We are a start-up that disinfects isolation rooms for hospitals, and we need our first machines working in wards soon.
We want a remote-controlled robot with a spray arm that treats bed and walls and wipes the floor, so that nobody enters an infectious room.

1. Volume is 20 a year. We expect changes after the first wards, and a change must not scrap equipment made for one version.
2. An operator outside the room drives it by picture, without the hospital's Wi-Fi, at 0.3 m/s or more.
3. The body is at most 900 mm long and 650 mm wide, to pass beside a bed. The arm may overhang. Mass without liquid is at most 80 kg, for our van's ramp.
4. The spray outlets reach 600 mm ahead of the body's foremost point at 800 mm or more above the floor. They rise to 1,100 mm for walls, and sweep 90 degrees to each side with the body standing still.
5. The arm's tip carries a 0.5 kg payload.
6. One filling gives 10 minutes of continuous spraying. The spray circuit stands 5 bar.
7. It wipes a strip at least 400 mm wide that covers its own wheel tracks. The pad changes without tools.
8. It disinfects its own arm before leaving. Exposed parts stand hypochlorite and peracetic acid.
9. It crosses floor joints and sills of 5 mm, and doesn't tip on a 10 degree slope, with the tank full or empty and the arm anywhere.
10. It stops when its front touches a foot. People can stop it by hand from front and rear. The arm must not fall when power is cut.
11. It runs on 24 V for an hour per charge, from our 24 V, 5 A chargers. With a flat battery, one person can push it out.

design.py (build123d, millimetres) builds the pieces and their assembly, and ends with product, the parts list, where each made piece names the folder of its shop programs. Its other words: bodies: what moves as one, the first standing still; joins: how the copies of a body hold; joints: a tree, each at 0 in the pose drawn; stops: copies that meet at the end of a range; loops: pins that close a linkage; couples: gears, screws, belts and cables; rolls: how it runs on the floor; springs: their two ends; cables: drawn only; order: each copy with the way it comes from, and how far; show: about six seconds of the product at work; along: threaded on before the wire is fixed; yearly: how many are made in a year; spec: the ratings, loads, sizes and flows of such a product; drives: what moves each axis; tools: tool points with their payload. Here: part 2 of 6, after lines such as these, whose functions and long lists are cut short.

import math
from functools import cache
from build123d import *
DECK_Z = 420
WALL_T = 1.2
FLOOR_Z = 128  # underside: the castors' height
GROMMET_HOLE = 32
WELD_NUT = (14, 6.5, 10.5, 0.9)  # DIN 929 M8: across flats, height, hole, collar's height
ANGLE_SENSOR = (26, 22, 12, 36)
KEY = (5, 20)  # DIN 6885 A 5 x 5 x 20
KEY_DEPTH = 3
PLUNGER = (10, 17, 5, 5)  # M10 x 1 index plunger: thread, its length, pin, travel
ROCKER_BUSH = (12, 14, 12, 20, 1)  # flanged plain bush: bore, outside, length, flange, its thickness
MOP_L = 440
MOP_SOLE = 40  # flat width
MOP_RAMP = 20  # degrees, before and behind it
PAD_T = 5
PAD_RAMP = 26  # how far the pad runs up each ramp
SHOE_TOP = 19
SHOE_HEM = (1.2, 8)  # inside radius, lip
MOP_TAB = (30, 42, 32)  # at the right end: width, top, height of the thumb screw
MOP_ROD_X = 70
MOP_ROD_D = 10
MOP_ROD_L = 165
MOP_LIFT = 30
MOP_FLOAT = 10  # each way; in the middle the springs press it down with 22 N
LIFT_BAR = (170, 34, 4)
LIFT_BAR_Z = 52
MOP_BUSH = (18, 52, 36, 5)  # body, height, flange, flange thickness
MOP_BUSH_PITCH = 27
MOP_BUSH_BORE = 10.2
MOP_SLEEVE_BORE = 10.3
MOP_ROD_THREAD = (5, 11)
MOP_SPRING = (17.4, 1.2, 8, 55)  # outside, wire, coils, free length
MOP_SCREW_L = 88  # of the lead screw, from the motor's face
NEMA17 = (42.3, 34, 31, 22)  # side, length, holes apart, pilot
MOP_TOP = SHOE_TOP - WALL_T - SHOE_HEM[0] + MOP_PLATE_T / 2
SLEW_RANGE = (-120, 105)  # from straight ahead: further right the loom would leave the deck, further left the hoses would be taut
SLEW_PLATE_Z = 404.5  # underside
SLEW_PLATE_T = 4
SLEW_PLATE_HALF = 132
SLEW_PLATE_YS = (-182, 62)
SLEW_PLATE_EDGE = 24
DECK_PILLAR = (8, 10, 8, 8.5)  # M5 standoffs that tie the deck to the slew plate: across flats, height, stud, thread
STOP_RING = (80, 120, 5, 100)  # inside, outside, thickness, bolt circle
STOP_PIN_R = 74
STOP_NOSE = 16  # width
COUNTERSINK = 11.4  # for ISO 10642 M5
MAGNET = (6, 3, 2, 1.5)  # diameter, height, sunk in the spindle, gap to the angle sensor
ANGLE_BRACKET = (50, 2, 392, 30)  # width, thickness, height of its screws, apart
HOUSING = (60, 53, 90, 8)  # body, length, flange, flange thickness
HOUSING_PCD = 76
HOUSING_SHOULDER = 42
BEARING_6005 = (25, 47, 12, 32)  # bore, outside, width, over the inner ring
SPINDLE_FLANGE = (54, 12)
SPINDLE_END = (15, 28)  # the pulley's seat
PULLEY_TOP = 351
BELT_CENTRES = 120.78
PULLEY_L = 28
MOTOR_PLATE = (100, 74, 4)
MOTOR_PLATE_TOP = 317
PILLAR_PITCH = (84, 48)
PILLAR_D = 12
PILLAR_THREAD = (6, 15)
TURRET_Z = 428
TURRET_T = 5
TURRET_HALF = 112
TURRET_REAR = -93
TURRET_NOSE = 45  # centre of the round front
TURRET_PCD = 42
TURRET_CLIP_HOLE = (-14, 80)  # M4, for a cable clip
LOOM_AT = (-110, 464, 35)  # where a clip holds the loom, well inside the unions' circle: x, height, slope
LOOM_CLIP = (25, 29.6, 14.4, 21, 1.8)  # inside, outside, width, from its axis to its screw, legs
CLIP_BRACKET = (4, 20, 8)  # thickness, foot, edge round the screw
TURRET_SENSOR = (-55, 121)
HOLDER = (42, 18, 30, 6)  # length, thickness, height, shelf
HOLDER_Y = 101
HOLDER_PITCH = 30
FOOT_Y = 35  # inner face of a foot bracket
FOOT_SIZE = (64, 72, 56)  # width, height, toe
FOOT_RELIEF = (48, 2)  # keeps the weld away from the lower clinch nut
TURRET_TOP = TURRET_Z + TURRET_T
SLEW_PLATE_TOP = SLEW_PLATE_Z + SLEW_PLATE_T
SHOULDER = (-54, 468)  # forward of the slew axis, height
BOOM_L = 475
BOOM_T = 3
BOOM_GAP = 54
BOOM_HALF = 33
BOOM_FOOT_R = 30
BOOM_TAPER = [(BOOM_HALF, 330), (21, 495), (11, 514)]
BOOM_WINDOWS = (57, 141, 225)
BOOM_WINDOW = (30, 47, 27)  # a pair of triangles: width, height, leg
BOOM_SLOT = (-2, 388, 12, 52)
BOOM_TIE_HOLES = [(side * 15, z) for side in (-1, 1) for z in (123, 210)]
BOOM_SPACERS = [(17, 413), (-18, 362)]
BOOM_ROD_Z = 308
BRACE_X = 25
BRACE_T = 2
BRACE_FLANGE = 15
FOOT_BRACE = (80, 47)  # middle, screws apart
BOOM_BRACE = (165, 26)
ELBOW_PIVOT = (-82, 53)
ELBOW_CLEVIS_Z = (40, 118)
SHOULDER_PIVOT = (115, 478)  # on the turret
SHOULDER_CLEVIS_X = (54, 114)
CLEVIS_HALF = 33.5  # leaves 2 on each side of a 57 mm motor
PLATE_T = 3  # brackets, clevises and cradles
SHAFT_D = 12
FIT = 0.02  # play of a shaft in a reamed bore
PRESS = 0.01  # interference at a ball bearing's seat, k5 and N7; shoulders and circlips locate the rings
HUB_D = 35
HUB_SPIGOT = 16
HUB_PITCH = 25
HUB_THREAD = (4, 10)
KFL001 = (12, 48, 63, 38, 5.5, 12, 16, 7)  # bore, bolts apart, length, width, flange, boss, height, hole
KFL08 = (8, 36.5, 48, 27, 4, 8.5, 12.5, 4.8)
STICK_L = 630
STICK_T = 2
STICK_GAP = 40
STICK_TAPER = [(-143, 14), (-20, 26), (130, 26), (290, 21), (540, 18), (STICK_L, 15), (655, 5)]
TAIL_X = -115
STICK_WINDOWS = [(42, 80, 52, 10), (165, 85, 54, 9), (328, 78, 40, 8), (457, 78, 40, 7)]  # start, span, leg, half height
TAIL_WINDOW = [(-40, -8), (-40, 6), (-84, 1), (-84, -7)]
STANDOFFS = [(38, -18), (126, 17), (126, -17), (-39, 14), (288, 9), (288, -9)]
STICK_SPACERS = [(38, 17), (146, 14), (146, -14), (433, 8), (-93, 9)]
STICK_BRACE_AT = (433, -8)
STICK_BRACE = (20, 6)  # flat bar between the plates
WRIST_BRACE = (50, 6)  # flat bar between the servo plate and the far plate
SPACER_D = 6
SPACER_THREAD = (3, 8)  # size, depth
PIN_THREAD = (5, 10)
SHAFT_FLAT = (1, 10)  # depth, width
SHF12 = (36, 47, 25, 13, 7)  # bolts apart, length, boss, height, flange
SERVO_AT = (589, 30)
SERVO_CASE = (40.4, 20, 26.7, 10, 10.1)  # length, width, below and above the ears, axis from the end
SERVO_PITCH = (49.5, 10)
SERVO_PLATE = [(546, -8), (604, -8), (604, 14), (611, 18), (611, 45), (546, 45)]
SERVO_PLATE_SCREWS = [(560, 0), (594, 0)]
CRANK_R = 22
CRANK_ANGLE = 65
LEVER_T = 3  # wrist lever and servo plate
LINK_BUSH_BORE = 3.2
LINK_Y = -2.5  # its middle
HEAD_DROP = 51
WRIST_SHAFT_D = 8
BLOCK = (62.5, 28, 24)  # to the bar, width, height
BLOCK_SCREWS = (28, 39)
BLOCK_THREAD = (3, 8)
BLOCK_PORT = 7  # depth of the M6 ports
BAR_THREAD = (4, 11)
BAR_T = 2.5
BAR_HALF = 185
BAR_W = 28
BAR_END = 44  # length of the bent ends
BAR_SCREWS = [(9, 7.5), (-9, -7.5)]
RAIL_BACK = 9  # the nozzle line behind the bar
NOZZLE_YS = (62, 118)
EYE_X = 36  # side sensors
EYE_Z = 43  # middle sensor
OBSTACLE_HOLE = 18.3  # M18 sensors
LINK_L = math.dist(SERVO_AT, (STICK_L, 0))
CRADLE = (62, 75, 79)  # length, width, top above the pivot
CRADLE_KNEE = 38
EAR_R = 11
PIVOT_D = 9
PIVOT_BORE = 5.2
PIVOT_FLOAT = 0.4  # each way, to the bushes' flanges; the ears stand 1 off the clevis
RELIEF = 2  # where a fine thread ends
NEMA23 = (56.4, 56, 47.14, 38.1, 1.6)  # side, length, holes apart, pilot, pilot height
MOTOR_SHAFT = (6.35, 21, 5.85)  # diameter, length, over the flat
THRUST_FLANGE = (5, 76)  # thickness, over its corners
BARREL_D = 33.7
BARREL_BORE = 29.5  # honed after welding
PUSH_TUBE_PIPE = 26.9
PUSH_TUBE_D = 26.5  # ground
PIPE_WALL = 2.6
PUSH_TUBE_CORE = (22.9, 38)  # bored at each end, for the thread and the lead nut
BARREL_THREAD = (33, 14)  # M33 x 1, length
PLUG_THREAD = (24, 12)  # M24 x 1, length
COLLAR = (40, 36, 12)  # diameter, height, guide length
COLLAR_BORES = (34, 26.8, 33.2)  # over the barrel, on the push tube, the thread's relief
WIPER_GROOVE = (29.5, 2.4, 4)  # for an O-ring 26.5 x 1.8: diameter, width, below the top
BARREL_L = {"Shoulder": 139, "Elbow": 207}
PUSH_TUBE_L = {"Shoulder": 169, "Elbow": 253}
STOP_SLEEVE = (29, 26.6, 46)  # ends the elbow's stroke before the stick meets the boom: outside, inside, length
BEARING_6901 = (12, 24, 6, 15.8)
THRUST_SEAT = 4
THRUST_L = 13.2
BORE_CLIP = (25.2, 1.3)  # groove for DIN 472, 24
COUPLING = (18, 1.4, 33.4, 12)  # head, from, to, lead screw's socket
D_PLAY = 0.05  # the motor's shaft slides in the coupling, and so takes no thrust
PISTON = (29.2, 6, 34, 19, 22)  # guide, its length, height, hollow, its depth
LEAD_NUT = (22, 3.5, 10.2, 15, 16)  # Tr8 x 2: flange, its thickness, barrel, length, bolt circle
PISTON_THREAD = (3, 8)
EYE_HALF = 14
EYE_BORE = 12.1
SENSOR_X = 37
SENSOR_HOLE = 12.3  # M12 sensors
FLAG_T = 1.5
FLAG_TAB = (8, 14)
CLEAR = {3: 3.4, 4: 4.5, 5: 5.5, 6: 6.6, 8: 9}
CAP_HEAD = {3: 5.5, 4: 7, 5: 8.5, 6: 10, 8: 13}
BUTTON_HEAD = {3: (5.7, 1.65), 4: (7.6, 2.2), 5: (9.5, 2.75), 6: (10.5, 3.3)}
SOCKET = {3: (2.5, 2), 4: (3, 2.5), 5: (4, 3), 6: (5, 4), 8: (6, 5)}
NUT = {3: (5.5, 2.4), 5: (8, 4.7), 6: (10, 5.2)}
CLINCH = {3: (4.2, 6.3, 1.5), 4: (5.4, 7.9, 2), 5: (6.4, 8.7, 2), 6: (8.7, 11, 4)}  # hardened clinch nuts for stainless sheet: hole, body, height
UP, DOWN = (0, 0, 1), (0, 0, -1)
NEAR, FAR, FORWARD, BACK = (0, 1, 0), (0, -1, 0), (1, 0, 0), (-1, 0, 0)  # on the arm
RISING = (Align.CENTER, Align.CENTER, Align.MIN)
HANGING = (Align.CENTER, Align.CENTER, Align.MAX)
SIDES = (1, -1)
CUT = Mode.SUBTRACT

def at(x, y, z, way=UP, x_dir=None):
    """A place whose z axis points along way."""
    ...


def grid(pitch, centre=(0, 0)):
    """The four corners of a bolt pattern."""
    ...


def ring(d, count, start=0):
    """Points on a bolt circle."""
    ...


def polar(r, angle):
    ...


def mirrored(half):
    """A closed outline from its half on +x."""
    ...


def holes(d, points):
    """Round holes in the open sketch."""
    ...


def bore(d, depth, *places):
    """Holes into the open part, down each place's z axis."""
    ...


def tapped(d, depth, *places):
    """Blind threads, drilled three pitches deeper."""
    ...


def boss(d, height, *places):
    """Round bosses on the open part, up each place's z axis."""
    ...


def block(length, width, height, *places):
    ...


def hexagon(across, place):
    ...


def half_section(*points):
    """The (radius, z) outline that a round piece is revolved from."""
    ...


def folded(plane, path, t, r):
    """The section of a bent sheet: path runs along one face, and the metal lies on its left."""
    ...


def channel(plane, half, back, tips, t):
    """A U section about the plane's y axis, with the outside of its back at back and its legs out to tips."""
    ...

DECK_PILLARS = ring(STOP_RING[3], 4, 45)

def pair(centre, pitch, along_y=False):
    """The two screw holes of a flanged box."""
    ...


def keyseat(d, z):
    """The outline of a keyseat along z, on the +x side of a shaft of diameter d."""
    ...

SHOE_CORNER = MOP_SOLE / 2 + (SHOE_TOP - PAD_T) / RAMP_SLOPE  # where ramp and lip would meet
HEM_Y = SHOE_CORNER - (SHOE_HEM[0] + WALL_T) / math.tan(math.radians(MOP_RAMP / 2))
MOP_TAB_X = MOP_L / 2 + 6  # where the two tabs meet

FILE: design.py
def make_mop_shoe():
    """A sledge that carries the pad; with its thumb screw undone, it pulls out to the right."""
    (width, top, screw), (r, lip), outer = MOP_TAB, SHOE_HEM, MOP_TAB_X + WALL_T
    half = [(MOP_SOLE / 2, PAD_T), (SHOE_CORNER, SHOE_TOP), (HEM_Y - lip, SHOE_TOP)]
    with BuildPart() as shoe:
        extrude(folded(Plane.YZ, [*[(-y, z) for y, z in reversed(half)], *half], WALL_T, r), MOP_L / 2, both=True)
        extrude(folded(Plane.XZ, [(MOP_L / 2 - 5, PAD_T), (outer, PAD_T), (outer, top)], WALL_T, r), width / 2, both=True)
        bore(CLEAR[4], WALL_T, at(outer, 0, screw, (1, 0, 0)))
    return shoe.part


def make_mop_pad():
    run, rise = polar(PAD_RAMP, MOP_RAMP)
    half = [(MOP_SOLE / 2, PAD_T), (MOP_SOLE / 2 + run, PAD_T + rise)]
    with BuildPart() as pad:
        extrude(folded(Plane.YZ, [*half[::-1], *[(-y, z) for y, z in half]], PAD_T, PAD_T), MOP_L / 2, both=True)
    return pad.part


MOP_CLIP_Z = LIFT_BAR_Z + LIFT_BAR[2] + MOP_FLOAT - MOP_TOP


def make_mop_rod():
    r, groove = MOP_ROD_D / 2, 4.8  # DIN 471, 10
    with BuildPart() as rod:
        revolve(half_section((0, 0), (r - 0.3, 0), (r, 0.3), (r, MOP_CLIP_Z), (groove, MOP_CLIP_Z), (groove, MOP_CLIP_Z + 1.1), (r, MOP_CLIP_Z + 1.1), (r, MOP_ROD_L - 1), (r - 1, MOP_ROD_L), (0, MOP_ROD_L)))
        tapped(*MOP_ROD_THREAD, at(0, 0, 0, DOWN))
    return rod.part


def make_mop_sleeve():
    """Guides the spring, and ends the mop's float."""
    length = LIFT_BAR_Z - MOP_FLOAT - MOP_TOP
    with BuildPart() as sleeve:
        revolve(half_section((MOP_SLEEVE_BORE / 2, 0), (7, 0), (7, length - 0.5), (6.5, length), (MOP_SLEEVE_BORE / 2, length)))
    return sleeve.part


def make_mop_spring():
    with BuildPart() as spring:
        boss(MOP_SPRING[0], LIFT_BAR_Z - MOP_TOP, at(0, 0, 0))
        bore(MOP_SPRING[0] - 2 * MOP_SPRING[1], LIFT_BAR_Z, at(0, 0, 0, DOWN))
    return spring.part


def make_mop_bush():  # z from the floor's underside
    """Long, so that a push on the pad doesn't jam the rod in it."""
    body, height, flange, t = MOP_BUSH
    inner, low = MOP_BUSH_BORE / 2, LIFT_BAR_Z + LIFT_BAR[2] + 1 + MOP_LIFT - FLOOR_Z  # its lower end stops the lift
    with BuildPart() as bush:
        revolve(half_section((inner, low), (body / 2 - 0.5, low), (body / 2, low + 0.5), (body / 2, -t), (flange / 2, -t), (flange / 2, 0), (body / 2, 0), (body / 2, height - 0.5), (body / 2 - 0.5, height), (inner, height)))
        bore(CLEAR[4], t, *[at(x, y, 0) for x, y in pair((0, 0), MOP_BUSH_PITCH, True)])
    return bush.part


def make_lift_bar():
    with BuildPart() as bar:
        with BuildSketch():
            RectangleRounded(*LIFT_BAR[:2], 6)
            holes(MOP_ROD_D + 0.4, pair((0, 0), 2 * MOP_ROD_X))
            holes(LEAD_NUT[2] + 0.2, [(0, 0)])
            holes(CLEAR[3], ring(LEAD_NUT[4], 4))
        extrude(amount=LIFT_BAR[2])
    return bar.part


# ---------------------------------------------------------------- slew
PILLARS = grid(PILLAR_PITCH, (0, -BELT_CENTRES))
HOUSING_BOTTOM = SLEW_PLATE_TOP - HOUSING[1]
SPINDLE_KEY_Z = PULLEY_TOP - SPINDLE_END[1] / 2
MAGNET_Z = PULLEY_TOP - SPINDLE_END[1] + MAGNET[2] - MAGNET[1]
ANGLE_SENSOR_Z = MAGNET_Z - MAGNET[3] - ANGLE_SENSOR[2]
ANGLE_BRACKET_HOLES = pair((0, ANGLE_BRACKET[2]), ANGLE_BRACKET[3])


def make_slew_plate():
    rear, front = SLEW_PLATE_YS
    t, low = SLEW_PLATE_T, SLEW_PLATE_T - SLEW_PLATE_EDGE
    with BuildPart() as plate:
        extrude(folded(Plane.YZ, [(front, low), (front, t), (rear, t), (rear, low)], t, t), SLEW_PLATE_HALF, both=True)
        with BuildSketch():
            Circle(HOUSING[0] / 2 + 0.15)
            with Locations(*ring(HOUSING_PCD, 4, 45), *PILLARS):
                Circle(CLEAR[6] / 2)
            with Locations((85, -65), (-85, -65)):
                RectangleRounded(50, 130, 15)
            with Locations(*DECK_PILLARS):
                Circle(5 / 2)
        extrude(amount=t, mode=CUT)
        bore(4, t, *[at(x, front, z - SLEW_PLATE_Z, (0, 1, 0)) for x, z in ANGLE_BRACKET_HOLES])
    return plate.part


def make_slew_housing():
    body, length, flange, t = HOUSING
    seat, width, shoulder = (BEARING_6005[1] - PRESS) / 2, BEARING_6005[2], HOUSING_SHOULDER / 2
    under = length - SLEW_PLATE_T
    with BuildPart() as housing:
        revolve(half_section((seat + 0.5, 0), (body / 2 - 0.5, 0), (body / 2, 0.5), (body / 2, under - t), (flange / 2, under - t), (flange / 2, under), (body / 2, under), (body / 2, length - 0.5), (body / 2 - 0.5, length),
                             (seat + 0.5, length), (seat, length - 0.5), (seat, length - width), (shoulder, length - width), (shoulder, width), (seat, width), (seat, 0.5)))
        bore(6, t, *[at(x, y, under) for x, y in ring(HOUSING_PCD, 4, 45)])
    return housing.part


def make_spindle():  # z from the turret's underside
    flange, t = SPINDLE_FLANGE[0] / 2, SPINDLE_FLANGE[1]
    journal, end, groove = (BEARING_6005[0] + PRESS) / 2, (SPINDLE_END[0] - FIT) / 2, 11.95  # DIN 471, 25
    top, clip, seat = SLEW_PLATE_TOP - TURRET_Z, HOUSING_BOTTOM - TURRET_Z, PULLEY_TOP - TURRET_Z
    tip = seat - SPINDLE_END[1]
    with BuildPart() as spindle:
        revolve(half_section((0, 0), (0, tip), (end - 0.5, tip), (end, tip + 0.5), (end, seat), (journal - 0.5, seat), (journal, seat + 0.5), (journal, clip - 1.3), (groove, clip - 1.3), (groove, clip), (journal, clip),
                             (journal, top), (15.5, top), (15.5, -t), (flange, -t), (flange, -0.5), (flange - 0.5, 0)))
        extrude(keyseat(SPINDLE_END[0], SPINDLE_KEY_Z - TURRET_Z), KEY_DEPTH, mode=CUT)
        bore(6, t, *[at(x, y, 0) for x, y in ring(TURRET_PCD, 4)])
        tapped(6, t, at(0, 0, 0))
        bore(MAGNET[0] + 0.1, MAGNET[2], at(0, 0, tip, DOWN))
    return spindle.part


def make_stop_ring():  # under the turret
    """Clamps the deck to the slew plate's pillars, dams the spindle's hole, and ends the slew each way with a nose."""
    inside, outside, t, _ = STOP_RING
    with BuildPart() as dam:
        with BuildSketch():
            Circle(outside / 2)
            with Locations(*[Rot(0, 0, end - 90) * Pos(0, -side * (CAP_HEAD[6] + STOP_NOSE) / 2) for end, side in zip(SLEW_RANGE, SIDES)]):
                Rectangle(STOP_PIN_R + 10, STOP_NOSE, align=(Align.MIN, Align.CENTER))
            holes(inside, [(0, 0)])
        extrude(amount=t)
        with Locations(*[(x, y, t) for x, y in DECK_PILLARS]):
            CounterSinkHole(CLEAR[5] / 2, COUNTERSINK / 2, t, 90)
    return dam.part


def make_angle_bracket():
    width, t, screws, _ = ANGLE_BRACKET
    face = SLEW_PLATE_YS[1]
    with BuildPart() as bracket:
        extrude(folded(Plane.YZ, [(face, screws + 7), (face, ANGLE_SENSOR_Z), (-14, ANGLE_SENSOR_Z)], t, t), width / 2, both=True)
        bore(CLEAR[4], t, *[at(x, face + t, z, (0, 1, 0)) for x, z in ANGLE_BRACKET_HOLES])
        bore(CLINCH[4][0], t, *[at(x, y, ANGLE_SENSOR_Z) for x, y in pair((0, 0), ANGLE_SENSOR[3])])
    return bracket.part


def make_motor_plate():
    with BuildPart() as plate:
        with BuildSketch():
            RectangleRounded(*MOTOR_PLATE[:2], 6)
            holes(NEMA23[3] + 0.3, [(0, 0)])
            holes(CLEAR[5], grid((NEMA23[2], NEMA23[2])))
            with Locations(*grid(PILLAR_PITCH)):
                SlotOverall(CLEAR[6] + 6, CLEAR[6], rotation=90, mode=CUT)  # the belt is tightened here, from below
        extrude(amount=MOTOR_PLATE[2])
    return plate.part


def spacer(d, length, thread, depth):
    """A round spacer about z, tapped at both ends."""
    r, half = d / 2, length / 2
    with BuildPart() as rod:
        revolve(half_section((0, -half), (r - 0.3, -half), (r, 0.3 - half), (r, half - 0.3), (r - 0.3, half), (0, half)))
        tapped(thread, depth, at(0, 0, half), at(0, 0, -half, DOWN))
    return rod.part


def make_motor_pillar():
    return spacer(PILLAR_D, SLEW_PLATE_Z - MOTOR_PLATE_TOP, *PILLAR_THREAD)


HOLDER_SCREWS = pair((TURRET_SENSOR[0], HOLDER_Y), HOLDER_PITCH)


def make_turret():
    with BuildPart() as turret:
        with BuildSketch():
            Polygon((TURRET_REAR, -TURRET_HALF), (TURRET_NOSE, -TURRET_HALF), (TURRET_NOSE, TURRET_HALF), (TURRET_REAR, TURRET_HALF), align=None)
            fillet(vertices().group_by(Axis.X)[0], 3)
            with Locations((TURRET_NOSE, 0)):
                Circle(TURRET_HALF)
            holes(CLEAR[6], [(0, 0), *ring(TURRET_PCD, 4)])
            holes(4, [*HOLDER_SCREWS, TURRET_CLIP_HOLE])
            holes(6, [(-STOP_PIN_R, 0)])
        extrude(amount=TURRET_T)
    return turret.part


def make_foot_bracket():
    """A channel on end, with its back on y = 0 and its flanges running out to toes."""
    width, height, toe = FOOT_SIZE
    axis = SHOULDER[1] - TURRET_TOP
    with BuildPart() as bracket:
        extrude(channel(Plane.XY, width / 2, 0, toe, PLATE_T), height, dir=UP)
        with BuildSketch(Plane.YZ):
            Polygon((-1, 0), (toe, 0), (toe, 8), (14, height), (-1, height), align=None)
        extrude(amount=width, both=True, mode=Mode.INTERSECT)
        Box(FOOT_RELIEF[0], 4 * PLATE_T, FOOT_RELIEF[1], align=RISING, mode=CUT)
        bore(HUB_SPIGOT, PLATE_T, at(0, PLATE_T, axis, (0, 1, 0)))
        bore(CLINCH[6][0], PLATE_T, *[at(0, PLATE_T, axis + side * KFL001[1] / 2, (0, 1, 0)) for side in SIDES])
    return bracket.part


def make_shoulder_clevis():
    (rear, front), (x, z) = SHOULDER_CLEVIS_X, (SHOULDER_PIVOT[0], SHOULDER_PIVOT[1] - TURRET_TOP)
    with BuildPart() as clevis:
        extrude(channel(Plane.YZ.offset(rear), CLEVIS_HALF, 0, z + EAR_R, PLATE_T), x + EAR_R - rear, dir=(1, 0, 0))
        with BuildSketch(Plane.XZ) as ear:
            Polygon((rear, -1), (front, -1), (front, 10), (x + EAR_R, z - 12), (x + EAR_R, z + EAR_R), (x - 20, z + EAR_R), (rear, 30), align=None)
            fillet(ear.vertices().group_by(Axis.Y)[-1], EAR_R - 1)
            holes(CLEAR[5], [(x, z)])
        extrude(amount=CLEVIS_HALF, both=True, mode=Mode.INTERSECT)
    return clevis.part


def make_clip_bracket():  # on the turret's top
    (t, foot, edge), (down, up) = CLIP_BRACKET, polar(LOOM_CLIP[3], LOOM_AT[2] - 90)
    x, z = LOOM_AT[0] + down, LOOM_AT[1] + up - TURRET_TOP
    with BuildPart() as bracket:
        with BuildSketch(Plane.XZ) as lug:
            Polygon((TURRET_REAR + 2, 0), (TURRET_REAR + 2 + foot, 0), (x + edge, z + edge), (x - edge, z + edge), (x - edge, z - edge / 2), align=None)
            fillet(lug.vertices().filter_by_position(Axis.Y, 1, LOOM_AT[1]), 4)
            holes(5, [(x, z)])
        extrude(amount=t)
    return bracket.part


def make_sensor_holder():
    length, thick, height, shelf = HOLDER
    reach = TURRET_SENSOR[1] - HOLDER_Y
    with BuildPart() as holder:
        block(length, thick, height, at(0, 0, 0))
        with BuildSketch(Plane.XY.offset(height - shelf)):
            Polygon(*mirrored([(length / 2, 0), (length / 2, thick / 2), (12, reach + 4), (7, reach + 12)]), align=None)
            holes(SENSOR_HOLE + 0.2, [(0, reach)])
        extrude(amount=shelf)
        with Locations(*[(x, y, height) for x, y in pair((0, 0), HOLDER_PITCH)]):
            CounterBoreHole(2.3, 4, 12, height)
    return holder.part


# ---------------------------------------------------------------- boom and stick
def brace_screws(brace):
    return [(side * BRACE_X, brace[0] + end * brace[1] / 2) for side in SIDES for end in SIDES]


def make_boom_plate():
    width, height, leg = BOOM_WINDOW
    with BuildPart() as plate:
        with BuildSketch(Plane.XZ) as side:
            Polygon(*mirrored([(BOOM_FOOT_R, 0), (BOOM_HALF, 20), *BOOM_TAPER]), align=None)
            fillet(side.vertices().filter_by_position(Axis.Y, BOOM_L, 2 * BOOM_L), 8)
            Circle(BOOM_FOOT_R)
            with BuildSketch(mode=CUT) as windows:
                for z in BOOM_WINDOWS:
                    Polygon((width / 2, z), (width / 2, z + leg + 2), (width / 2 - leg - 2, z), align=None)
                    Polygon((-width / 2, z + height), (-width / 2, z + height - leg - 2), (leg + 2 - width / 2, z + height), align=None)
                fillet(windows.vertices(), 1.2)
            with Locations(BOOM_SLOT[:2]):
                RectangleRounded(*BOOM_SLOT[2:], 4, mode=CUT)
            holes(HUB_SPIGOT + 0.2, [(0, 0), (0, BOOM_L)])
            holes(CLEAR[4], [*pair((0, 0), HUB_PITCH, True), *brace_screws(FOOT_BRACE), *brace_screws(BOOM_BRACE)])
            holes(CLEAR[3], [(side * x, z) for side in SIDES for x, z in BOOM_SPACERS] + BOOM_TIE_HOLES)
            holes(CLEAR[5], [(0, BOOM_ROD_Z)])
            holes(CLINCH[6][0], pair((0, BOOM_L), KFL001[1], True))
        extrude(amount=BOOM_T / 2, both=True)
    return plate.part


def brace(pitch):
    """A channel between the boom plates, with its back on x = 0 and a diagonal left between two windows."""
    half, wide = pitch / 2 + 7, BOOM_GAP / 2 - 9
    with BuildPart() as web:
        extrude(channel(Plane.XY.rotated((0, 0, 90)), BOOM_GAP / 2, 0, BRACE_FLANGE, BRACE_T), half, both=True)
        with BuildSketch(Plane.YZ) as windows:
            for side in SIDES:
                Polygon((side * wide, side * (half - 5)), (side * (5 - wide), side * (half - 5)), (side * wide, side * (10 - half)), align=None)
            fillet(windows.vertices(), 1.2)
        extrude(amount=-BRACE_T, mode=CUT)
        bore(CLINCH[4][0], BOOM_GAP, *[at(BRACE_X - BOOM_HALF, BOOM_GAP / 2, end * pitch / 2, (0, 1, 0)) for end in SIDES])
    return web.part


def make_foot_brace():
    return brace(FOOT_BRACE[1])


def make_boom_brace():
    return brace(BOOM_BRACE[1])


def make_elbow_clevis():  # in the boom's coordinates
    (x, z), (low, high) = ELBOW_PIVOT, ELBOW_CLEVIS_Z
    with BuildPart() as clevis:
        extrude(channel(Plane.XY.rotated((0, 0, 90)), CLEVIS_HALF, BOOM_HALF, EAR_R - x, PLATE_T), high, dir=UP)
        with BuildSketch(Plane.XZ) as ear:
            Polygon((1 - BOOM_HALF, low), (1 - BOOM_HALF, high), (-BOOM_HALF - 10, high), (x - EAR_R, z + 6), (x - EAR_R, low), align=None)
            fillet(ear.vertices().group_by(Axis.X)[0], 8)
            holes(CLEAR[5], [(x, z)])
        extrude(amount=CLEVIS_HALF, both=True, mode=Mode.INTERSECT)
    return clevis.part


def pivot_hub(gap, spigot):
    """Lies between a link's plates, pilots them, and is set on the shaft."""
    r, pilot, inner, half = HUB_D / 2, HUB_SPIGOT / 2, SHAFT_D / 2, gap / 2
    end = [(r, half - 0.5), (r - 0.5, half), (pilot, half), (pilot, half + spigot - 0.5), (pilot - 0.5, half + spigot), (inner, half + spigot)]
    with BuildPart() as hub:
        revolve(half_section(*end, *[(x, -z) for x, z in reversed(end)]))
        tapped(*HUB_THREAD, *[at(x, y, side * half, (0, 0, side)) for x, y in pair((0, 0), HUB_PITCH) for side in SIDES])
        bore(5, r, at(0, r, 0, (0, 1, 0)))
    return hub.part


def make_shoulder_hub():
    return pivot_hub(BOOM_GAP, FOOT_Y - BOOM_GAP / 2 - 1)


def make_elbow_hub():
    return pivot_hub(STICK_GAP, (BOOM_GAP - STICK_GAP) / 2 - 0.5)


def shaft(d, half, flat=True):
    """A plain shaft about z, with a flat on +y for the hub's set screw."""
    r = (d - FIT) / 2
    with BuildPart() as rod:
        revolve(half_section((0, -half), (r - 0.6, -half), (r, 0.6 - half), (r, half - 0.6), (r - 0.6, half), (0, half)))
        if flat:
            with Locations((0, d / 2, 0)):
                Box(d, 2 * SHAFT_FLAT[0], SHAFT_FLAT[1], mode=CUT)
    return rod.part


def make_shoulder_shaft():
    return shaft(SHAFT_D, FOOT_Y + PLATE_T + KFL001[6] + 1)


def make_elbow_shaft():
    return shaft(SHAFT_D, BOOM_GAP / 2 + BOOM_T + KFL001[6] + 1)


def make_tail_pin():
    return shaft(SHAFT_D, STICK_GAP / 2 + STICK_T + SHF12[3], flat=False)


def make_wrist_shaft():
    return shaft(WRIST_SHAFT_D, STICK_GAP / 2 + STICK_T + KFL08[6] + 2.5)


def make_boom_pin():
    return spacer(SHAFT_D - FIT, BOOM_GAP, *PIN_THREAD)


def make_boom_spacer():
    return spacer(SPACER_D, BOOM_GAP, *SPACER_THREAD)


def make_stick_spacer():
    return spacer(SPACER_D, STICK_GAP, *SPACER_THREAD)


def flat_brace(bar, length, screws):
    """Flat bar along x, tapped at both ends. Its broad ends keep the stick's plates from racking sideways."""
    with BuildPart() as strut:
        Box(length, *bar)
        tapped(*SPACER_THREAD, *[at(side * length / 2, y, 0, (side, 0, 0)) for side in SIDES for y in screws])
    return strut.part


WRIST_BRACE_X = (SERVO_PLATE_SCREWS[0][0] + SERVO_PLATE_SCREWS[1][0]) / 2
WRIST_BRACE_SCREWS = [x - WRIST_BRACE_X for x, _ in SERVO_PLATE_SCREWS]


def make_stick_brace():
    return flat_brace(STICK_BRACE, STICK_GAP, [0])


def make_wrist_brace():
    return flat_brace(WRIST_BRACE, STICK_GAP - LEVER_T, WRIST_BRACE_SCREWS)


def make_stick_plate():
    with BuildPart() as plate:
        with BuildSketch(Plane.XZ) as side:
            Polygon(*[(x, -z) for x, z in STICK_TAPER], *STICK_TAPER[::-1], align=None)
            fillet(side.vertices().group_by(Axis.X)[0] + side.vertices().group_by(Axis.X)[-1], 4)
            with BuildSketch(mode=CUT) as windows:
                for start, span, leg, half in STICK_WINDOWS:
                    Polygon((start, half), (start, 1 - half), (start + leg + 6, half), align=None)
                    Polygon((start + span, -half), (start + span, half - 1), (start + span - leg - 6, -half), align=None)
                Polygon(*TAIL_WINDOW, align=None)
                fillet(windows.vertices(), 1)
            holes(HUB_SPIGOT + 0.2, [(0, 0)])
            holes(SHAFT_D + 0.4, [(TAIL_X, 0)])
            holes(WRIST_SHAFT_D + 3, [(STICK_L, 0)])
            holes(CLEAR[4], STANDOFFS + pair((0, 0), HUB_PITCH))
            holes(CLEAR[3], [*STICK_SPACERS, STICK_BRACE_AT, *SERVO_PLATE_SCREWS])
            holes(CLEAR[5], pair((TAIL_X, 0), SHF12[0]))
            holes(CLINCH[4][0], pair((STICK_L, 0), KFL08[1]))
        extrude(amount=STICK_T / 2, both=True)
    return plate.part


# ---------------------------------------------------------------- wrist and head
SERVO_MIDDLE = (SERVO_AT[0] + SERVO_CASE[4] - SERVO_CASE[0] / 2, SERVO_AT[1])
LEVER_PIN = polar(CRANK_R, CRANK_ANGLE + HEAD_DROP)  # in the head's coordinates
NOZZLE_X = BLOCK[0] - RAIL_BACK


def make_servo_plate():  # in the stick's coordinates
    with BuildPart() as plate:
        with BuildSketch(Plane.XZ):
            Polygon(*SERVO_PLATE, align=None)
            fillet(vertices(), 2)
            with Locations(SERVO_MIDDLE):
                Rectangle(SERVO_CASE[0] + 0.5, SERVO_CASE[1] + 0.5, mode=CUT)
            holes(3, grid(SERVO_PITCH, SERVO_MIDDLE))
            holes(CLEAR[3], SERVO_PLATE_SCREWS)
        extrude(amount=LEVER_T / 2, both=True)
    return plate.part


def make_wrist_link():
    with BuildPart() as link:
        with BuildSketch():
            with Locations((LINK_L / 2, 0)):
                SlotCenterToCenter(LINK_L, 10)
            holes(5.2, [(0, 0), (LINK_L, 0)])
        extrude(amount=STICK_T / 2, both=True)
    return link.part


def make_wrist_lever():  # in the head's coordinates
    with BuildPart() as lever:
        with BuildSketch(Plane.XZ):
            Circle(9)
            with Locations((BLOCK_SCREWS[1] / 2, 0)):
                SlotCenterToCenter(BLOCK_SCREWS[1], 12)
            with Locations((LEVER_PIN[0] / 2, LEVER_PIN[1] / 2)):
                SlotCenterToCenter(CRANK_R, 16, rotation=CRANK_ANGLE + HEAD_DROP)
            holes(WRIST_SHAFT_D + 0.3, [(0, 0)])
            holes(CLEAR[3], [(x, 0) for x in BLOCK_SCREWS])
            holes(3, [LEVER_PIN])
        extrude(amount=LEVER_T / 2, both=True)
    return lever.part


def link_bush(collar):
    """The link turns on its neck; the collar sets the link off from its crank."""
    with BuildPart() as bush:
        revolve(half_section((LINK_BUSH_BORE / 2, 0), (4, 0), (4, collar), (2.5, collar), (2.5, collar + STICK_T + 0.2), (LINK_BUSH_BORE / 2, collar + STICK_T + 0.2)))
    return bush.part


CRANK_COLLAR = 1.5
LEVER_COLLAR = BLOCK[1] / 2 + LINK_Y - STICK_T / 2 - 0.1


def make_crank_bush():
    return link_bush(CRANK_COLLAR)


def make_lever_bush():
    return link_bush(LEVER_COLLAR)


def make_head_block():
    """Clamps the wrist shaft, carries the bar, and divides the liquid between its halves."""
    length, width, height = BLOCK
    faces = lambda x: [at(x, side * width / 2, 0, (0, side, 0)) for side in SIDES]
    with BuildPart() as head:
        with BuildSketch(Plane.XZ):
            Rectangle(length, height, align=(Align.MIN, Align.CENTER))
            Circle(height / 2)
            holes(WRIST_SHAFT_D, [(0, 0)])
            holes(5, [(NOZZLE_X, 0)])
        extrude(amount=width / 2, both=True)
        bore(6, BLOCK_PORT, *faces(NOZZLE_X), at(NOZZLE_X, 0, -height / 2, DOWN))
        bore(5, height / 2, at(NOZZLE_X, 0, -height / 2, DOWN))
        bore(4, height / 2, at(0, 0, height / 2))
        tapped(*BLOCK_THREAD, *[face for x in BLOCK_SCREWS for face in faces(x)])
        tapped(*BAR_THREAD, *[at(length, y, z, (1, 0, 0)) for y, z in BAR_SCREWS])
    return head.part


def make_spray_bar():
    front, tip = BLOCK[0] + BAR_T, BLOCK[0] + BAR_T - BAR_END
    with BuildPart() as bar:
        extrude(folded(Plane.XY, [(tip, -BAR_HALF), (front, -BAR_HALF), (front, BAR_HALF), (tip, BAR_HALF)], BAR_T, BAR_T), BAR_W / 2, both=True)
        fillet(bar.edges().filter_by(Axis.Y).group_by(Axis.X)[0], 6)
        with BuildSketch(Plane.YZ.offset(BLOCK[0])):  # tab for the middle sensor
            with Locations((0, EYE_Z / 2 + BAR_W / 4)):
                RectangleRounded(BAR_W, EYE_Z + BAR_W / 2, 6)
        extrude(amount=BAR_T)
        bore(OBSTACLE_HOLE, BAR_T, at(front, 0, EYE_Z, (1, 0, 0)), *[at(EYE_X, side * BAR_HALF, 0, (0, side, 0)) for side in SIDES])
        bore(CLEAR[5], BAR_T, *[at(front, side * y, 0, (1, 0, 0)) for side in SIDES for y in NOZZLE_YS])
        bore(CLEAR[4], BAR_T, *[at(front, y, z, (1, 0, 0)) for y, z in BAR_SCREWS])
    return bar.part

# ---------------------------------------------------------------- actuators
def make_cradle_half():  # the channel is too deep for the brake, so two halves are welded along its back
    length, width, top = CRADLE
    with BuildPart() as cradle:
        extrude(folded(Plane.YZ, [(width / 2, -EAR_R), (width / 2, top), (0, top)], PLATE_T, PLATE_T), length / 2, both=True)
        with BuildSketch(Plane.XZ) as ear:
            Polygon(*mirrored([(EAR_R, -EAR_R), (length / 2, CRADLE_KNEE), (length / 2, top + 1)]), align=None)
            fillet(ear.vertices().group_by(Axis.Y)[0], 8)
            holes(PIVOT_D, [(0, 0)])
        extrude(amount=width / 2, both=True, mode=Mode.INTERSECT)
        bore(BARREL_BORE + 0.3, PLATE_T, at(0, 0, top))
        bore(CLEAR[5], PLATE_T, *[at(x, y, top) for x, y in grid((NEMA23[2], NEMA23[2]))])
    return cradle.part


PIVOT_NECK = CRADLE[1] / 2 - CLEVIS_HALF + PIVOT_FLOAT


def make_pivot_bush():
    """Screwed tight to a clevis; the cradle's ear turns on it, and its flange takes the side thrust."""
    r = PIVOT_D / 2 - 0.03
    with BuildPart() as bush:
        revolve(half_section((PIVOT_BORE / 2, 0), (r - 0.3, 0), (r, 0.3), (r, PIVOT_NECK), (5.75, PIVOT_NECK), (5.75, PIVOT_NECK + 1), (PIVOT_BORE / 2, PIVOT_NECK + 1)))
    return bush.part


def barrel(length):
    r, inner, thread, start = BARREL_D / 2, BARREL_BORE / 2, BARREL_THREAD[0] / 2, length - BARREL_THREAD[1]
    with BuildPart() as tube:
        revolve(half_section((inner, 0), (r, 0), (r, start), (thread, start), (thread, length - 0.7), (thread - 0.7, length), (inner, length)))
    return tube.part


def make_shoulder_barrel():
    return barrel(BARREL_L["Shoulder"])


def make_elbow_barrel():
    return barrel(BARREL_L["Elbow"])


def push_tube(length):
    with BuildPart() as tube:
        boss(PUSH_TUBE_D, length, at(0, 0, 0))
        bore(PUSH_TUBE_PIPE - 2 * PIPE_WALL, length, at(0, 0, length))
        bore(*PUSH_TUBE_CORE, at(0, 0, length), at(0, 0, 0, DOWN))
        bore(PLUG_THREAD[0], PLUG_THREAD[1] + 2, at(0, 0, length), at(0, 0, 0, DOWN))
    return tube.part


def make_shoulder_push_tube():
    return push_tube(PUSH_TUBE_L["Shoulder"])


def make_elbow_push_tube():
    return push_tube(PUSH_TUBE_L["Elbow"])


def make_stop_sleeve():
    outside, inside, length = STOP_SLEEVE
    with BuildPart() as sleeve:
        revolve(half_section((inside / 2, 0), (outside / 2, 0), (outside / 2, length), (inside / 2, length)))
    return sleeve.part


def make_collar():  # z from the barrel's end
    d, height, top = COLLAR
    r, thread, low = d / 2, BARREL_THREAD[0] / 2, top - height
    slip, guide, relief = (size / 2 for size in COLLAR_BORES)
    groove, upper, lower = WIPER_GROOVE[0] / 2, top - WIPER_GROOVE[2], top - WIPER_GROOVE[2] - WIPER_GROOVE[1]
    with BuildPart() as collar:
        revolve(half_section((slip, low), (r, low), (r, top - 1), (r - 1, top), (guide, top), (guide, upper), (groove, upper), (groove, lower), (guide, lower), (guide, 0),
                             (relief, 0), (relief, -RELIEF), (thread, -RELIEF), (thread, 2 - BARREL_THREAD[1]), (slip, 2 - BARREL_THREAD[1])))
    return collar.part


def make_sensor_bracket():  # welded from below, so that the collar seats on it
    with BuildPart() as bracket:
        with BuildSketch():
            Circle(COLLAR[0] / 2 + 1)
            with Locations((SENSOR_X / 2, 0)):
                SlotCenterToCenter(SENSOR_X, 20)
            holes(BARREL_D + 0.3, [(0, 0)])
            holes(SENSOR_HOLE, [(SENSOR_X, 0)])
        extrude(amount=PLATE_T)
    return bracket.part


def make_flag():
    """A ring with a tongue over the home sensor, and a tab for the band clamp."""
    r, (tab, height) = PUSH_TUBE_D / 2, FLAG_TAB
    with BuildPart() as flag:
        with BuildSketch():
            Circle(r + 3.5)
            with Locations((SENSOR_X / 2, 0)):
                SlotCenterToCenter(SENSOR_X, 20)
            holes(PUSH_TUBE_D + 0.3, [(0, 0)])
            with Locations((r, 0)):
                Rectangle(10, tab + 3, mode=CUT)  # bend reliefs
        extrude(amount=FLAG_T)
        extrude(folded(Plane.XZ, [(r, height), (r, 0), (r + 8, 0)], FLAG_T, FLAG_T), tab / 2, both=True)
    return flag.part


def turned_thrust_housing():
    """z from the end of the motor's pilot."""
    flange, low, t, pilot, spigot = THRUST_FLANGE[1] / 2, -NEMA23[4], THRUST_FLANGE[0] - NEMA23[4], NEMA23[3] / 2 + 0.05, BARREL_BORE / 2 - 0.25  # NEMA 23 pilot
    seat, groove, clip = (BEARING_6901[1] - PRESS) / 2, BORE_CLIP[0] / 2, THRUST_SEAT + BEARING_6901[2]
    with BuildPart() as housing:
        revolve(half_section((10.5, 0.4), (pilot, 0.4), (pilot, low + 0.3), (pilot + 0.3, low), (flange, low), (flange, t), (spigot, t), (spigot, THRUST_L - 0.5), (spigot - 0.5, THRUST_L), (seat + 0.3, THRUST_L), (seat, THRUST_L - 0.3),
                             (seat, clip + BORE_CLIP[1]), (groove, clip + BORE_CLIP[1]), (groove, clip), (seat, clip), (seat, THRUST_SEAT), (10.5, THRUST_SEAT)))
    return housing.part


def make_thrust_housing():
    """The motor's four screws clamp its flange to the cradle; the piston bottoms on its spigot."""
    with BuildPart() as housing:
        add(turned_thrust_housing())
        with BuildSketch():
            Rectangle(NEMA23[0], NEMA23[0])
            holes(CLEAR[5], grid((NEMA23[2], NEMA23[2])))
        extrude(amount=THRUST_L, both=True, mode=Mode.INTERSECT)
    return housing.part


COUPLING_PIN_Z = COUPLING[2] - COUPLING[3] / 2
D_FLAT = MOTOR_SHAFT[2] - (MOTOR_SHAFT[0] - D_PLAY) / 2


def make_coupling():
    """The motor's flat drives it by a broached D; it hands the lead screw's thrust to the bearing."""
    head, low, top, socket = COUPLING[0] / 2, *COUPLING[1:]
    journal, groove, shoulder, inner = (BEARING_6901[0] + PRESS) / 2, 5.75, THRUST_SEAT + BEARING_6901[2], (MOTOR_SHAFT[0] + D_PLAY) / 2  # DIN 471, 12
    with BuildPart() as coupling:
        revolve(half_section((0, low), (journal - 0.3, low), (journal, low + 0.3), (journal, THRUST_SEAT - 1.1), (groove, THRUST_SEAT - 1.1), (groove, THRUST_SEAT), (journal, THRUST_SEAT), (journal, shoulder),
                             (7.5, shoulder), (7.5, THRUST_L + 0.4), (head, THRUST_L + 0.4), (head, top - 0.5), (head - 0.5, top), (4, top), (4, top - socket), (0, top - socket)))
        with BuildSketch():
            Circle(inner)
            with Locations((0, D_FLAT)):
                Rectangle(head, head, align=(Align.CENTER, Align.MIN), mode=CUT)
        extrude(amount=top, mode=CUT)
        bore(3, 2 * head, at(0, head, COUPLING_PIN_Z, (0, 1, 0)))
    return coupling.part


def make_piston():
    guide, t, height, hollow, depth = PISTON
    thread, core, end, inner = PLUG_THREAD[0] / 2, 11.2, t + PLUG_THREAD[1], LEAD_NUT[2] / 2 + 0.1
    with BuildPart() as piston:
        revolve(half_section((hollow / 2, 0), (guide / 2 - 0.5, 0), (guide / 2, 0.5), (guide / 2, t - 0.5), (guide / 2 - 0.5, t), (core, t), (core, t + RELIEF), (thread, t + RELIEF), (thread, end - 0.8), (core, end), (core, height),
                             (inner, height), (inner, depth), (hollow / 2, depth)))
        tapped(*PISTON_THREAD, *[at(x, y, height) for x, y in ring(LEAD_NUT[4], 4)])
    return piston.part


def make_rod_eye():  # about the pin
    r, thread, core, end = PUSH_TUBE_D / 2, PLUG_THREAD[0] / 2, 11.2, -EYE_HALF - PLUG_THREAD[1]
    with BuildPart() as eye:
        revolve(half_section((0, end), (core, end), (thread, end + 0.8), (thread, -EYE_HALF - RELIEF), (core, -EYE_HALF - RELIEF), (core, -EYE_HALF), (r, -EYE_HALF), (r, EYE_HALF - 1), (r - 1, EYE_HALF), (0, EYE_HALF)))
        bore(EYE_BORE, 2 * r, at(0, r, 0, (0, 1, 0)))
    return eye.part


# ---------------------------------------------------------------- standard parts
@cache
def make_cap_screw(d, length):  # ISO 4762
    r, head = d / 2, CAP_HEAD[d] / 2
    with BuildPart() as screw:
        revolve(half_section((0, -length), (0.76 * r, -length), (r, 0.12 * d - length), (r, 0), (head, 0), (head, 0.9 * d), (head - 0.1 * d, d), (0, d)))
        extrude(hexagon(SOCKET[d][0], at(0, 0, d)), -0.55 * d, mode=CUT)
    return screw.part


@cache
def make_button_screw(d, length):  # ISO 7380
    r, head, height = d / 2, BUTTON_HEAD[d][0] / 2, BUTTON_HEAD[d][1]
    with BuildPart() as screw:
        with BuildSketch(Plane.XZ):
            with BuildLine():
                Polyline((0.45 * head, height), (0, height), (0, -length), (0.76 * r, -length), (r, 0.12 * d - length), (r, 0), (head, 0), (head, 0.15 * height))
                RadiusArc((head, 0.15 * height), (0.45 * head, height), -1.3 * head)
            make_face()
        revolve(axis=Axis.Z)
        extrude(hexagon(SOCKET[d][1], at(0, 0, height)), -0.6 * height, mode=CUT)
    return screw.part


@cache
def make_hex_bolt(d, length):  # ISO 4017
    r = d / 2
    with BuildPart() as bolt:
        revolve(half_section((0, -length), (0.8 * r, -length), (r, 0.1 * d - length), (r, 0), (0, 0)))
        extrude(hexagon(NUT[d][0], at(0, 0, 0)), 2 * d / 3)
    return bolt.part


def make_countersunk_screw(d, length):  # ISO 10642
    r, head = d / 2, 1.12 * d
    with BuildPart() as screw:
        revolve(half_section((0, -length), (0.8 * r, -length), (r, 0.1 * d - length), (r, r - head), (head, 0), (0, 0)))
        extrude(hexagon(SOCKET[d][1], at(0, 0, 0)), -0.45 * d, mode=CUT)
    return screw.part


def make_thumb_screw():  # DIN 464 M4 x 8
    with BuildPart() as screw:
        revolve(half_section((0, -8), (1.5, -8), (2, -7.5), (2, 0), (4, 0), (4, 6), (7.6, 6), (8, 6.4), (8, 9.1), (7.6, 9.5), (0, 9.5)))
    return screw.part


@cache
def make_set_screw(d, length):  # ISO 4026
    with BuildPart() as screw:
        revolve(half_section((0, -length), (0.38 * d, -length), (d / 2, 0.12 * d - length), (d / 2, 0), (0, 0)))
        extrude(hexagon(d / 2, at(0, 0, 0)), -min(d, length) / 2, mode=CUT)
    return screw.part


@cache
def make_nut(d, across=None, height=None):  # ISO 4032, or the thin nut of a sensor or socket
    across, height = (across, height) if across else NUT[d]
    r = across / 2
    with BuildPart() as nut:
        extrude(hexagon(across, at(0, 0, 0)), height)
        revolve(half_section((d / 2, 0), (r, 0), (1.16 * r, 0.08 * r), (1.16 * r, height - 0.08 * r), (r, height), (d / 2, height)), mode=Mode.INTERSECT)
    return nut.part


def make_lock_nut(d):  # ISO 7040
    across, height = NUT[d]
    with BuildPart() as nut:
        add(make_nut(d))
        revolve(half_section((d / 2, height), (0.47 * across, height), (0.4 * across, height + 0.3 * d), (d / 2, height + 0.3 * d)))
    return nut.part


def make_weld_nut():  # DIN 929 M8, with its projections melted down
    across, height, hole, collar = WELD_NUT
    with BuildPart() as nut:
        add(make_nut(8, across, height))
        revolve(half_section((4, -collar), (hole / 2 - 0.05, -collar), (hole / 2 - 0.05, 0), (4, 0)))
    return nut.part


def make_deck_pillar():
    across, height, stud, depth = DECK_PILLAR
    with BuildPart() as pillar:
        extrude(hexagon(across, at(0, 0, 0)), height)
        boss(5, stud, at(0, 0, -stud))
        bore(5, depth, at(0, 0, height))
    return pillar.part


def make_plunger_body():
    d, length, pin, _ = PLUNGER
    with BuildPart() as body:
        revolve(half_section((0, 0), (0, -length), (d / 2 - 0.6, -length), (d / 2, 0.6 - length), (d / 2, 0)))
        extrude(hexagon(13, at(0, 0, 0)), 6)
        bore(pin + 0.06, length + 6, at(0, 0, 6))
    return body.part


def make_plunger_pin():  # with its knob; drawn back and turned, it stays out
    r, tip = PLUNGER[2] / 2, -PLUNGER[1] - PLUNGER[3]
    with BuildPart() as pin:
        revolve(half_section((0, tip), (r - 0.4, tip), (r, tip + 0.4), (r, 6.3), (6.5, 6.3), (6.5, 12), (10.5, 18), (10.5, 21), (6, 25.3), (0, 26.3)))
    return pin.part


@cache
def make_ring(inside, outside, height):
    """A washer, a standoff or a length of tube."""
    with BuildPart() as part:
        revolve(half_section((inside / 2, 0), (outside / 2, 0), (outside / 2, height), (inside / 2, height)))
    return part.part


def race(seat, back, width):
    """A bearing's ring, with the corners of its seat broken."""
    r, corner = seat / 2, seat / 2 + math.copysign(0.3, back - seat)
    with BuildPart() as part:
        revolve(half_section((back / 2, 0), (corner, 0), (r, 0.3), (r, width - 0.3), (corner, width), (back / 2, width)))
    return part.part


def make_inner_ring(bearing):
    return race(bearing[0], bearing[3], bearing[2])


def make_outer_ring(bearing):
    return race(bearing[1], bearing[3] + 0.2, bearing[2])


def make_circlip(inside, outside, t):  # DIN 471 and 472
    with BuildPart() as clip:
        with BuildSketch():
            Circle(outside / 2)
            holes(inside, [(0, 0)])
            Rectangle(outside, inside / 5, align=(Align.MIN, Align.CENTER), mode=CUT)
        extrude(amount=t)
    return clip.part


def make_clinch_nut(d):
    hole, body, height = CLINCH[d]
    with BuildPart() as nut:
        revolve(half_section((d / 2, -0.9), (hole / 2, -0.9), (hole / 2, 0), (body / 2, 0), (body / 2, height), (d / 2, height)))
    return nut.part


def make_rod(d, length):
    with BuildPart() as rod:
        Cylinder(d / 2, length, align=HANGING)
    return rod.part


def make_magnet():  # magnetised across its diameter
    with BuildPart() as magnet:
        boss(*MAGNET[:2], at(0, 0, 0))
    return magnet.part


def make_key():  # along z, its bottom on x = 0
    with BuildPart() as key:
        extrude(keyseat(2 * KEY_DEPTH, 0), KEY[0])
    return key.part


def make_standoff():
    with BuildPart() as standoff:
        extrude(hexagon(7, at(0, 0, 0)), STICK_GAP / 2, both=True)
        bore(4, 10, at(0, 0, STICK_GAP / 2), at(0, 0, -STICK_GAP / 2, DOWN))
    return standoff.part


def make_wiper():
    with BuildPart() as wiper:
        Torus(14.15, 0.9)
    return wiper.part


def make_v_ring():
    """Drawn as sold: it is stretched onto the spindle, and its lip presses on the deck."""
    r, height, lip = SPINDLE_FLANGE[0] / 2 - 0.7, TURRET_Z - DECK_Z, -0.9
    with BuildPart() as seal:
        revolve(half_section((r, height), (r, 2), (r + 6, lip), (r + 7.5, lip), (r + 2.5, 3), (r + 6, 3.5), (r + 6, height)))
    return seal.part


def make_grommet():  # for a wall from z = 0 to 2, pushed in by its tapered lip
    r = GROMMET_HOLE / 2
    with BuildPart() as grommet:
        revolve(half_section((r - 3, -2), (r, -2), (r + 1.5, -0.5), (r + 1.5, 0), (r, 0), (r, 2), (r + 3, 2), (r + 3, 4), (r - 3, 4)))
    return grommet.part


def make_loom_clip():  # the loom runs along x, and the legs lie on the bracket at -y; band and lining are drawn as one
    inside, outside, width, screw, legs = LOOM_CLIP
    with BuildPart() as clip:
        boss(outside, width, at(-width / 2, 0, 0, FORWARD))
        with BuildSketch(Plane.XZ.offset(outside / 2)):
            with Locations((0, -screw / 2)):
                SlotCenterToCenter(screw, 12, rotation=90)
            holes(CLEAR[5], [(0, -screw)])
        extrude(amount=-legs)
        bore(inside, width, at(width / 2, 0, 0, FORWARD))
    return clip.part


# ---------------------------------------------------------------- bearings and drive parts
def make_rocker_bush():  # its flange seats on z = 0
    inside, outside, length, flange, t = ROCKER_BUSH
    r, low = outside / 2, t - length
    with BuildPart() as bush:
        revolve(half_section((inside / 2, low), (r - 0.5, low), (r, low + 0.8), (r, 0), (flange / 2, 0), (flange / 2, t), (inside / 2 + 0.3, t), (inside / 2, t - 0.3)))
    return bush.part


def collar_d(unit):
    return 1.5 * unit[0]


def collar_screw_z(unit):
    return (unit[5] + unit[6]) / 2


def make_flange_bearing(unit):
    """The housing of a KFL unit, with its outer ring; the bolts lie on x."""
    _, pitch, length, width, flange, height, _, hole = unit
    end = (length - pitch) / 2
    with BuildPart() as housing:
        with BuildSketch() as oval:
            Polygon((length / 2 + end / 2, 0), (0, width / 2 + 2), (-length / 2 - end / 2, 0), (0, -width / 2 - 2), align=None)
            fillet(oval.vertices().filter_by_position(Axis.Y, -1, 1), end)
            fillet(oval.vertices().filter_by_position(Axis.X, -1, 1), width / 2 - 1)
            with Locations(*pair((0, 0), pitch)):
                Circle(end)
            holes(hole, pair((0, 0), pitch))
        extrude(amount=flange)
        with Locations((0, 0, flange)):
            Cone(width / 2 - 0.8, width / 2 - 2, height - flange, align=RISING)
        bore(0.74 * width, 1.5, at(0, 0, height))
        bore(collar_d(unit) + 0.2, height, at(0, 0, height))
    return housing.part


def make_flange_bearing_ring(unit):
    with BuildPart() as inner:
        revolve(half_section((unit[0] / 2, 1), (collar_d(unit) / 2, 1), (collar_d(unit) / 2, unit[6]), (unit[0] / 2, unit[6])))
        bore(3, collar_d(unit) / 2, at(0, collar_d(unit) / 2, collar_screw_z(unit), (0, 1, 0)))
    return inner.part


def make_shaft_support():  # SHF12, in one with its tightened clamp screw
    pitch, length, d, height, flange = SHF12
    with BuildPart() as support:
        with BuildSketch() as oval:
            Polygon(*mirrored([(6, -d / 2 - 4), (d / 2 - 2, -8), (length / 2, -5), (length / 2, 5), (5, d / 2)]), align=None)
            fillet(oval.vertices(), 3)
            holes(CLEAR[5], pair((0, 0), pitch))
        extrude(amount=flange)
        boss(d - 2, height, at(0, 0, 0))
        block(12, 12, height, at(0, 2 - d / 2, 0))
        bore(SHAFT_D - FIT, height, at(0, 0, height))
        with Locations((0, -d / 2, 0)):
            Box(1.2, d, height, align=RISING, mode=CUT)
        boss(4, 14.5, at(-6, -d / 2, height - 3.2, (1, 0, 0)))
    return support.part


def stepper_body(side, length, top=0):
    """The square stack of a stepper motor, with chamfered corners."""
    with BuildSketch(Plane.XY.offset(top)) as square:
        Rectangle(side, side)
        chamfer(square.vertices(), side / 14)
    return extrude(square.sketch, -length, mode=Mode.PRIVATE)


def make_stepper():
    side, length, pitch, pilot, rise = NEMA23
    with BuildPart() as motor:
        add(stepper_body(side, length))
        with BuildSketch(Plane.XY.offset(-5)):
            with Locations(*grid((side - 2, side - 2))):
                RectangleRounded(17, 17, 4)
        extrude(amount=5 - length, mode=CUT)
        boss(pilot, rise, at(0, 0, 0))
        bore(MOTOR_SHAFT[0] + 0.2, 12, at(0, 0, rise))
        bore(5, 5, *[at(x, y, 0) for x, y in grid((pitch, pitch))])
    return motor.part


def make_stepper_plug():
    with BuildPart() as plug:
        block(16, 7, 8, at(NEMA23[0] / 2, 0, 8 - NEMA23[1], (1, 0, 0)))
        block(13, 5, 14, at(NEMA23[0] / 2, 0, 8 - NEMA23[1], (1, 0, 0)))
    return plug.part


def make_motor_shaft(d, length, flat):
    with BuildPart() as rotor:
        boss(d, length + 10, at(0, 0, -10))
        with Locations((0, flat - d / 2, 2)):
            Box(d, d, length, align=(Align.CENTER, Align.MIN, Align.MIN), mode=CUT)
    return rotor.part


def make_lead_screw(length):
    with BuildPart() as screw:
        boss(8, length, at(0, 0, 0))
        bore(3, 8, at(0, 4, COUPLING[3] / 2, (0, 1, 0)))
    return screw.part


def make_lead_nut(hole=3.5):  # the flange stands on z = 0, the barrel hangs
    flange, t, body, length, circle = LEAD_NUT
    with BuildPart() as nut:
        revolve(half_section((4, t - length), (body / 2, t - length), (body / 2, 0), (flange / 2, 0), (flange / 2, t), (4, t)))
        bore(hole, t, *[at(x, y, t) for x, y in ring(circle, 4)])
    return nut.part


def make_mop_motor():
    side, length, pitch, pilot = NEMA17
    with BuildPart() as motor:
        add(stepper_body(side, length))
        boss(pilot, 2, at(0, 0, 0))
        block(16, 6, 6, at(0, side / 2, 6 - length, (0, 1, 0)))
        bore(8.2, 12, at(0, 0, 2))
        bore(3, 4.5, *[at(x, y, 0) for x, y in grid((pitch, pitch))])
    return motor.part


def make_mop_lead_screw():
    with BuildPart() as screw:
        boss(8, MOP_SCREW_L + 10, at(0, 0, -10))
    return screw.part


def make_slew_motor():
    side, length, pitch, pilot, rise = NEMA23
    with BuildPart() as motor:
        add(stepper_body(side, 10))
        boss(54, 36, at(0, 0, -46))  # planetary gearbox
        add(stepper_body(side, length, -46))
        boss(36, 28, at(0, 0, -46 - length - 28))  # power-off brake, beside the drive fuses' leads
        boss(pilot, rise, at(0, 0, 0))
        block(16, 7, 8, at(-side / 2, 0, -94, (-1, 0, 0)))
        bore(10.2, 12, at(0, 0, rise))
        bore(5, 10, *[at(x, y, 0) for x, y in grid((pitch, pitch))])
    return motor.part


def pitch_r(teeth):
    return teeth * 5 / (2 * math.pi)


def make_pulley(teeth, d, hub, screw):
    """An HTD 5M pulley for a 15 mm belt: the hub's end on z = 0, its set screw on +y, and over 12 mm a keyway on +x."""
    r = pitch_r(teeth) - 0.57
    with BuildPart() as pulley:
        with BuildSketch(Plane.XY.offset(9.5)):
            Circle(r)
            with PolarLocations(r, teeth):
                SlotCenterToCenter(1.3, 3.05, mode=CUT)
        extrude(amount=17)
        boss(2 * r + 5, 1.5, at(0, 0, 8), at(0, 0, PULLEY_L - 1.5))
        boss(hub, 8, at(0, 0, 0))
        bore(d, PULLEY_L, at(0, 0, PULLEY_L))
        bore(screw, hub / 2, at(0, hub / 2, 4, (0, 1, 0)))
        if d > 12:
            Box(d / 2 + 2.3, KEY[0], PULLEY_L, align=(Align.MIN, Align.CENTER, Align.MIN), mode=CUT)
    return pulley.part
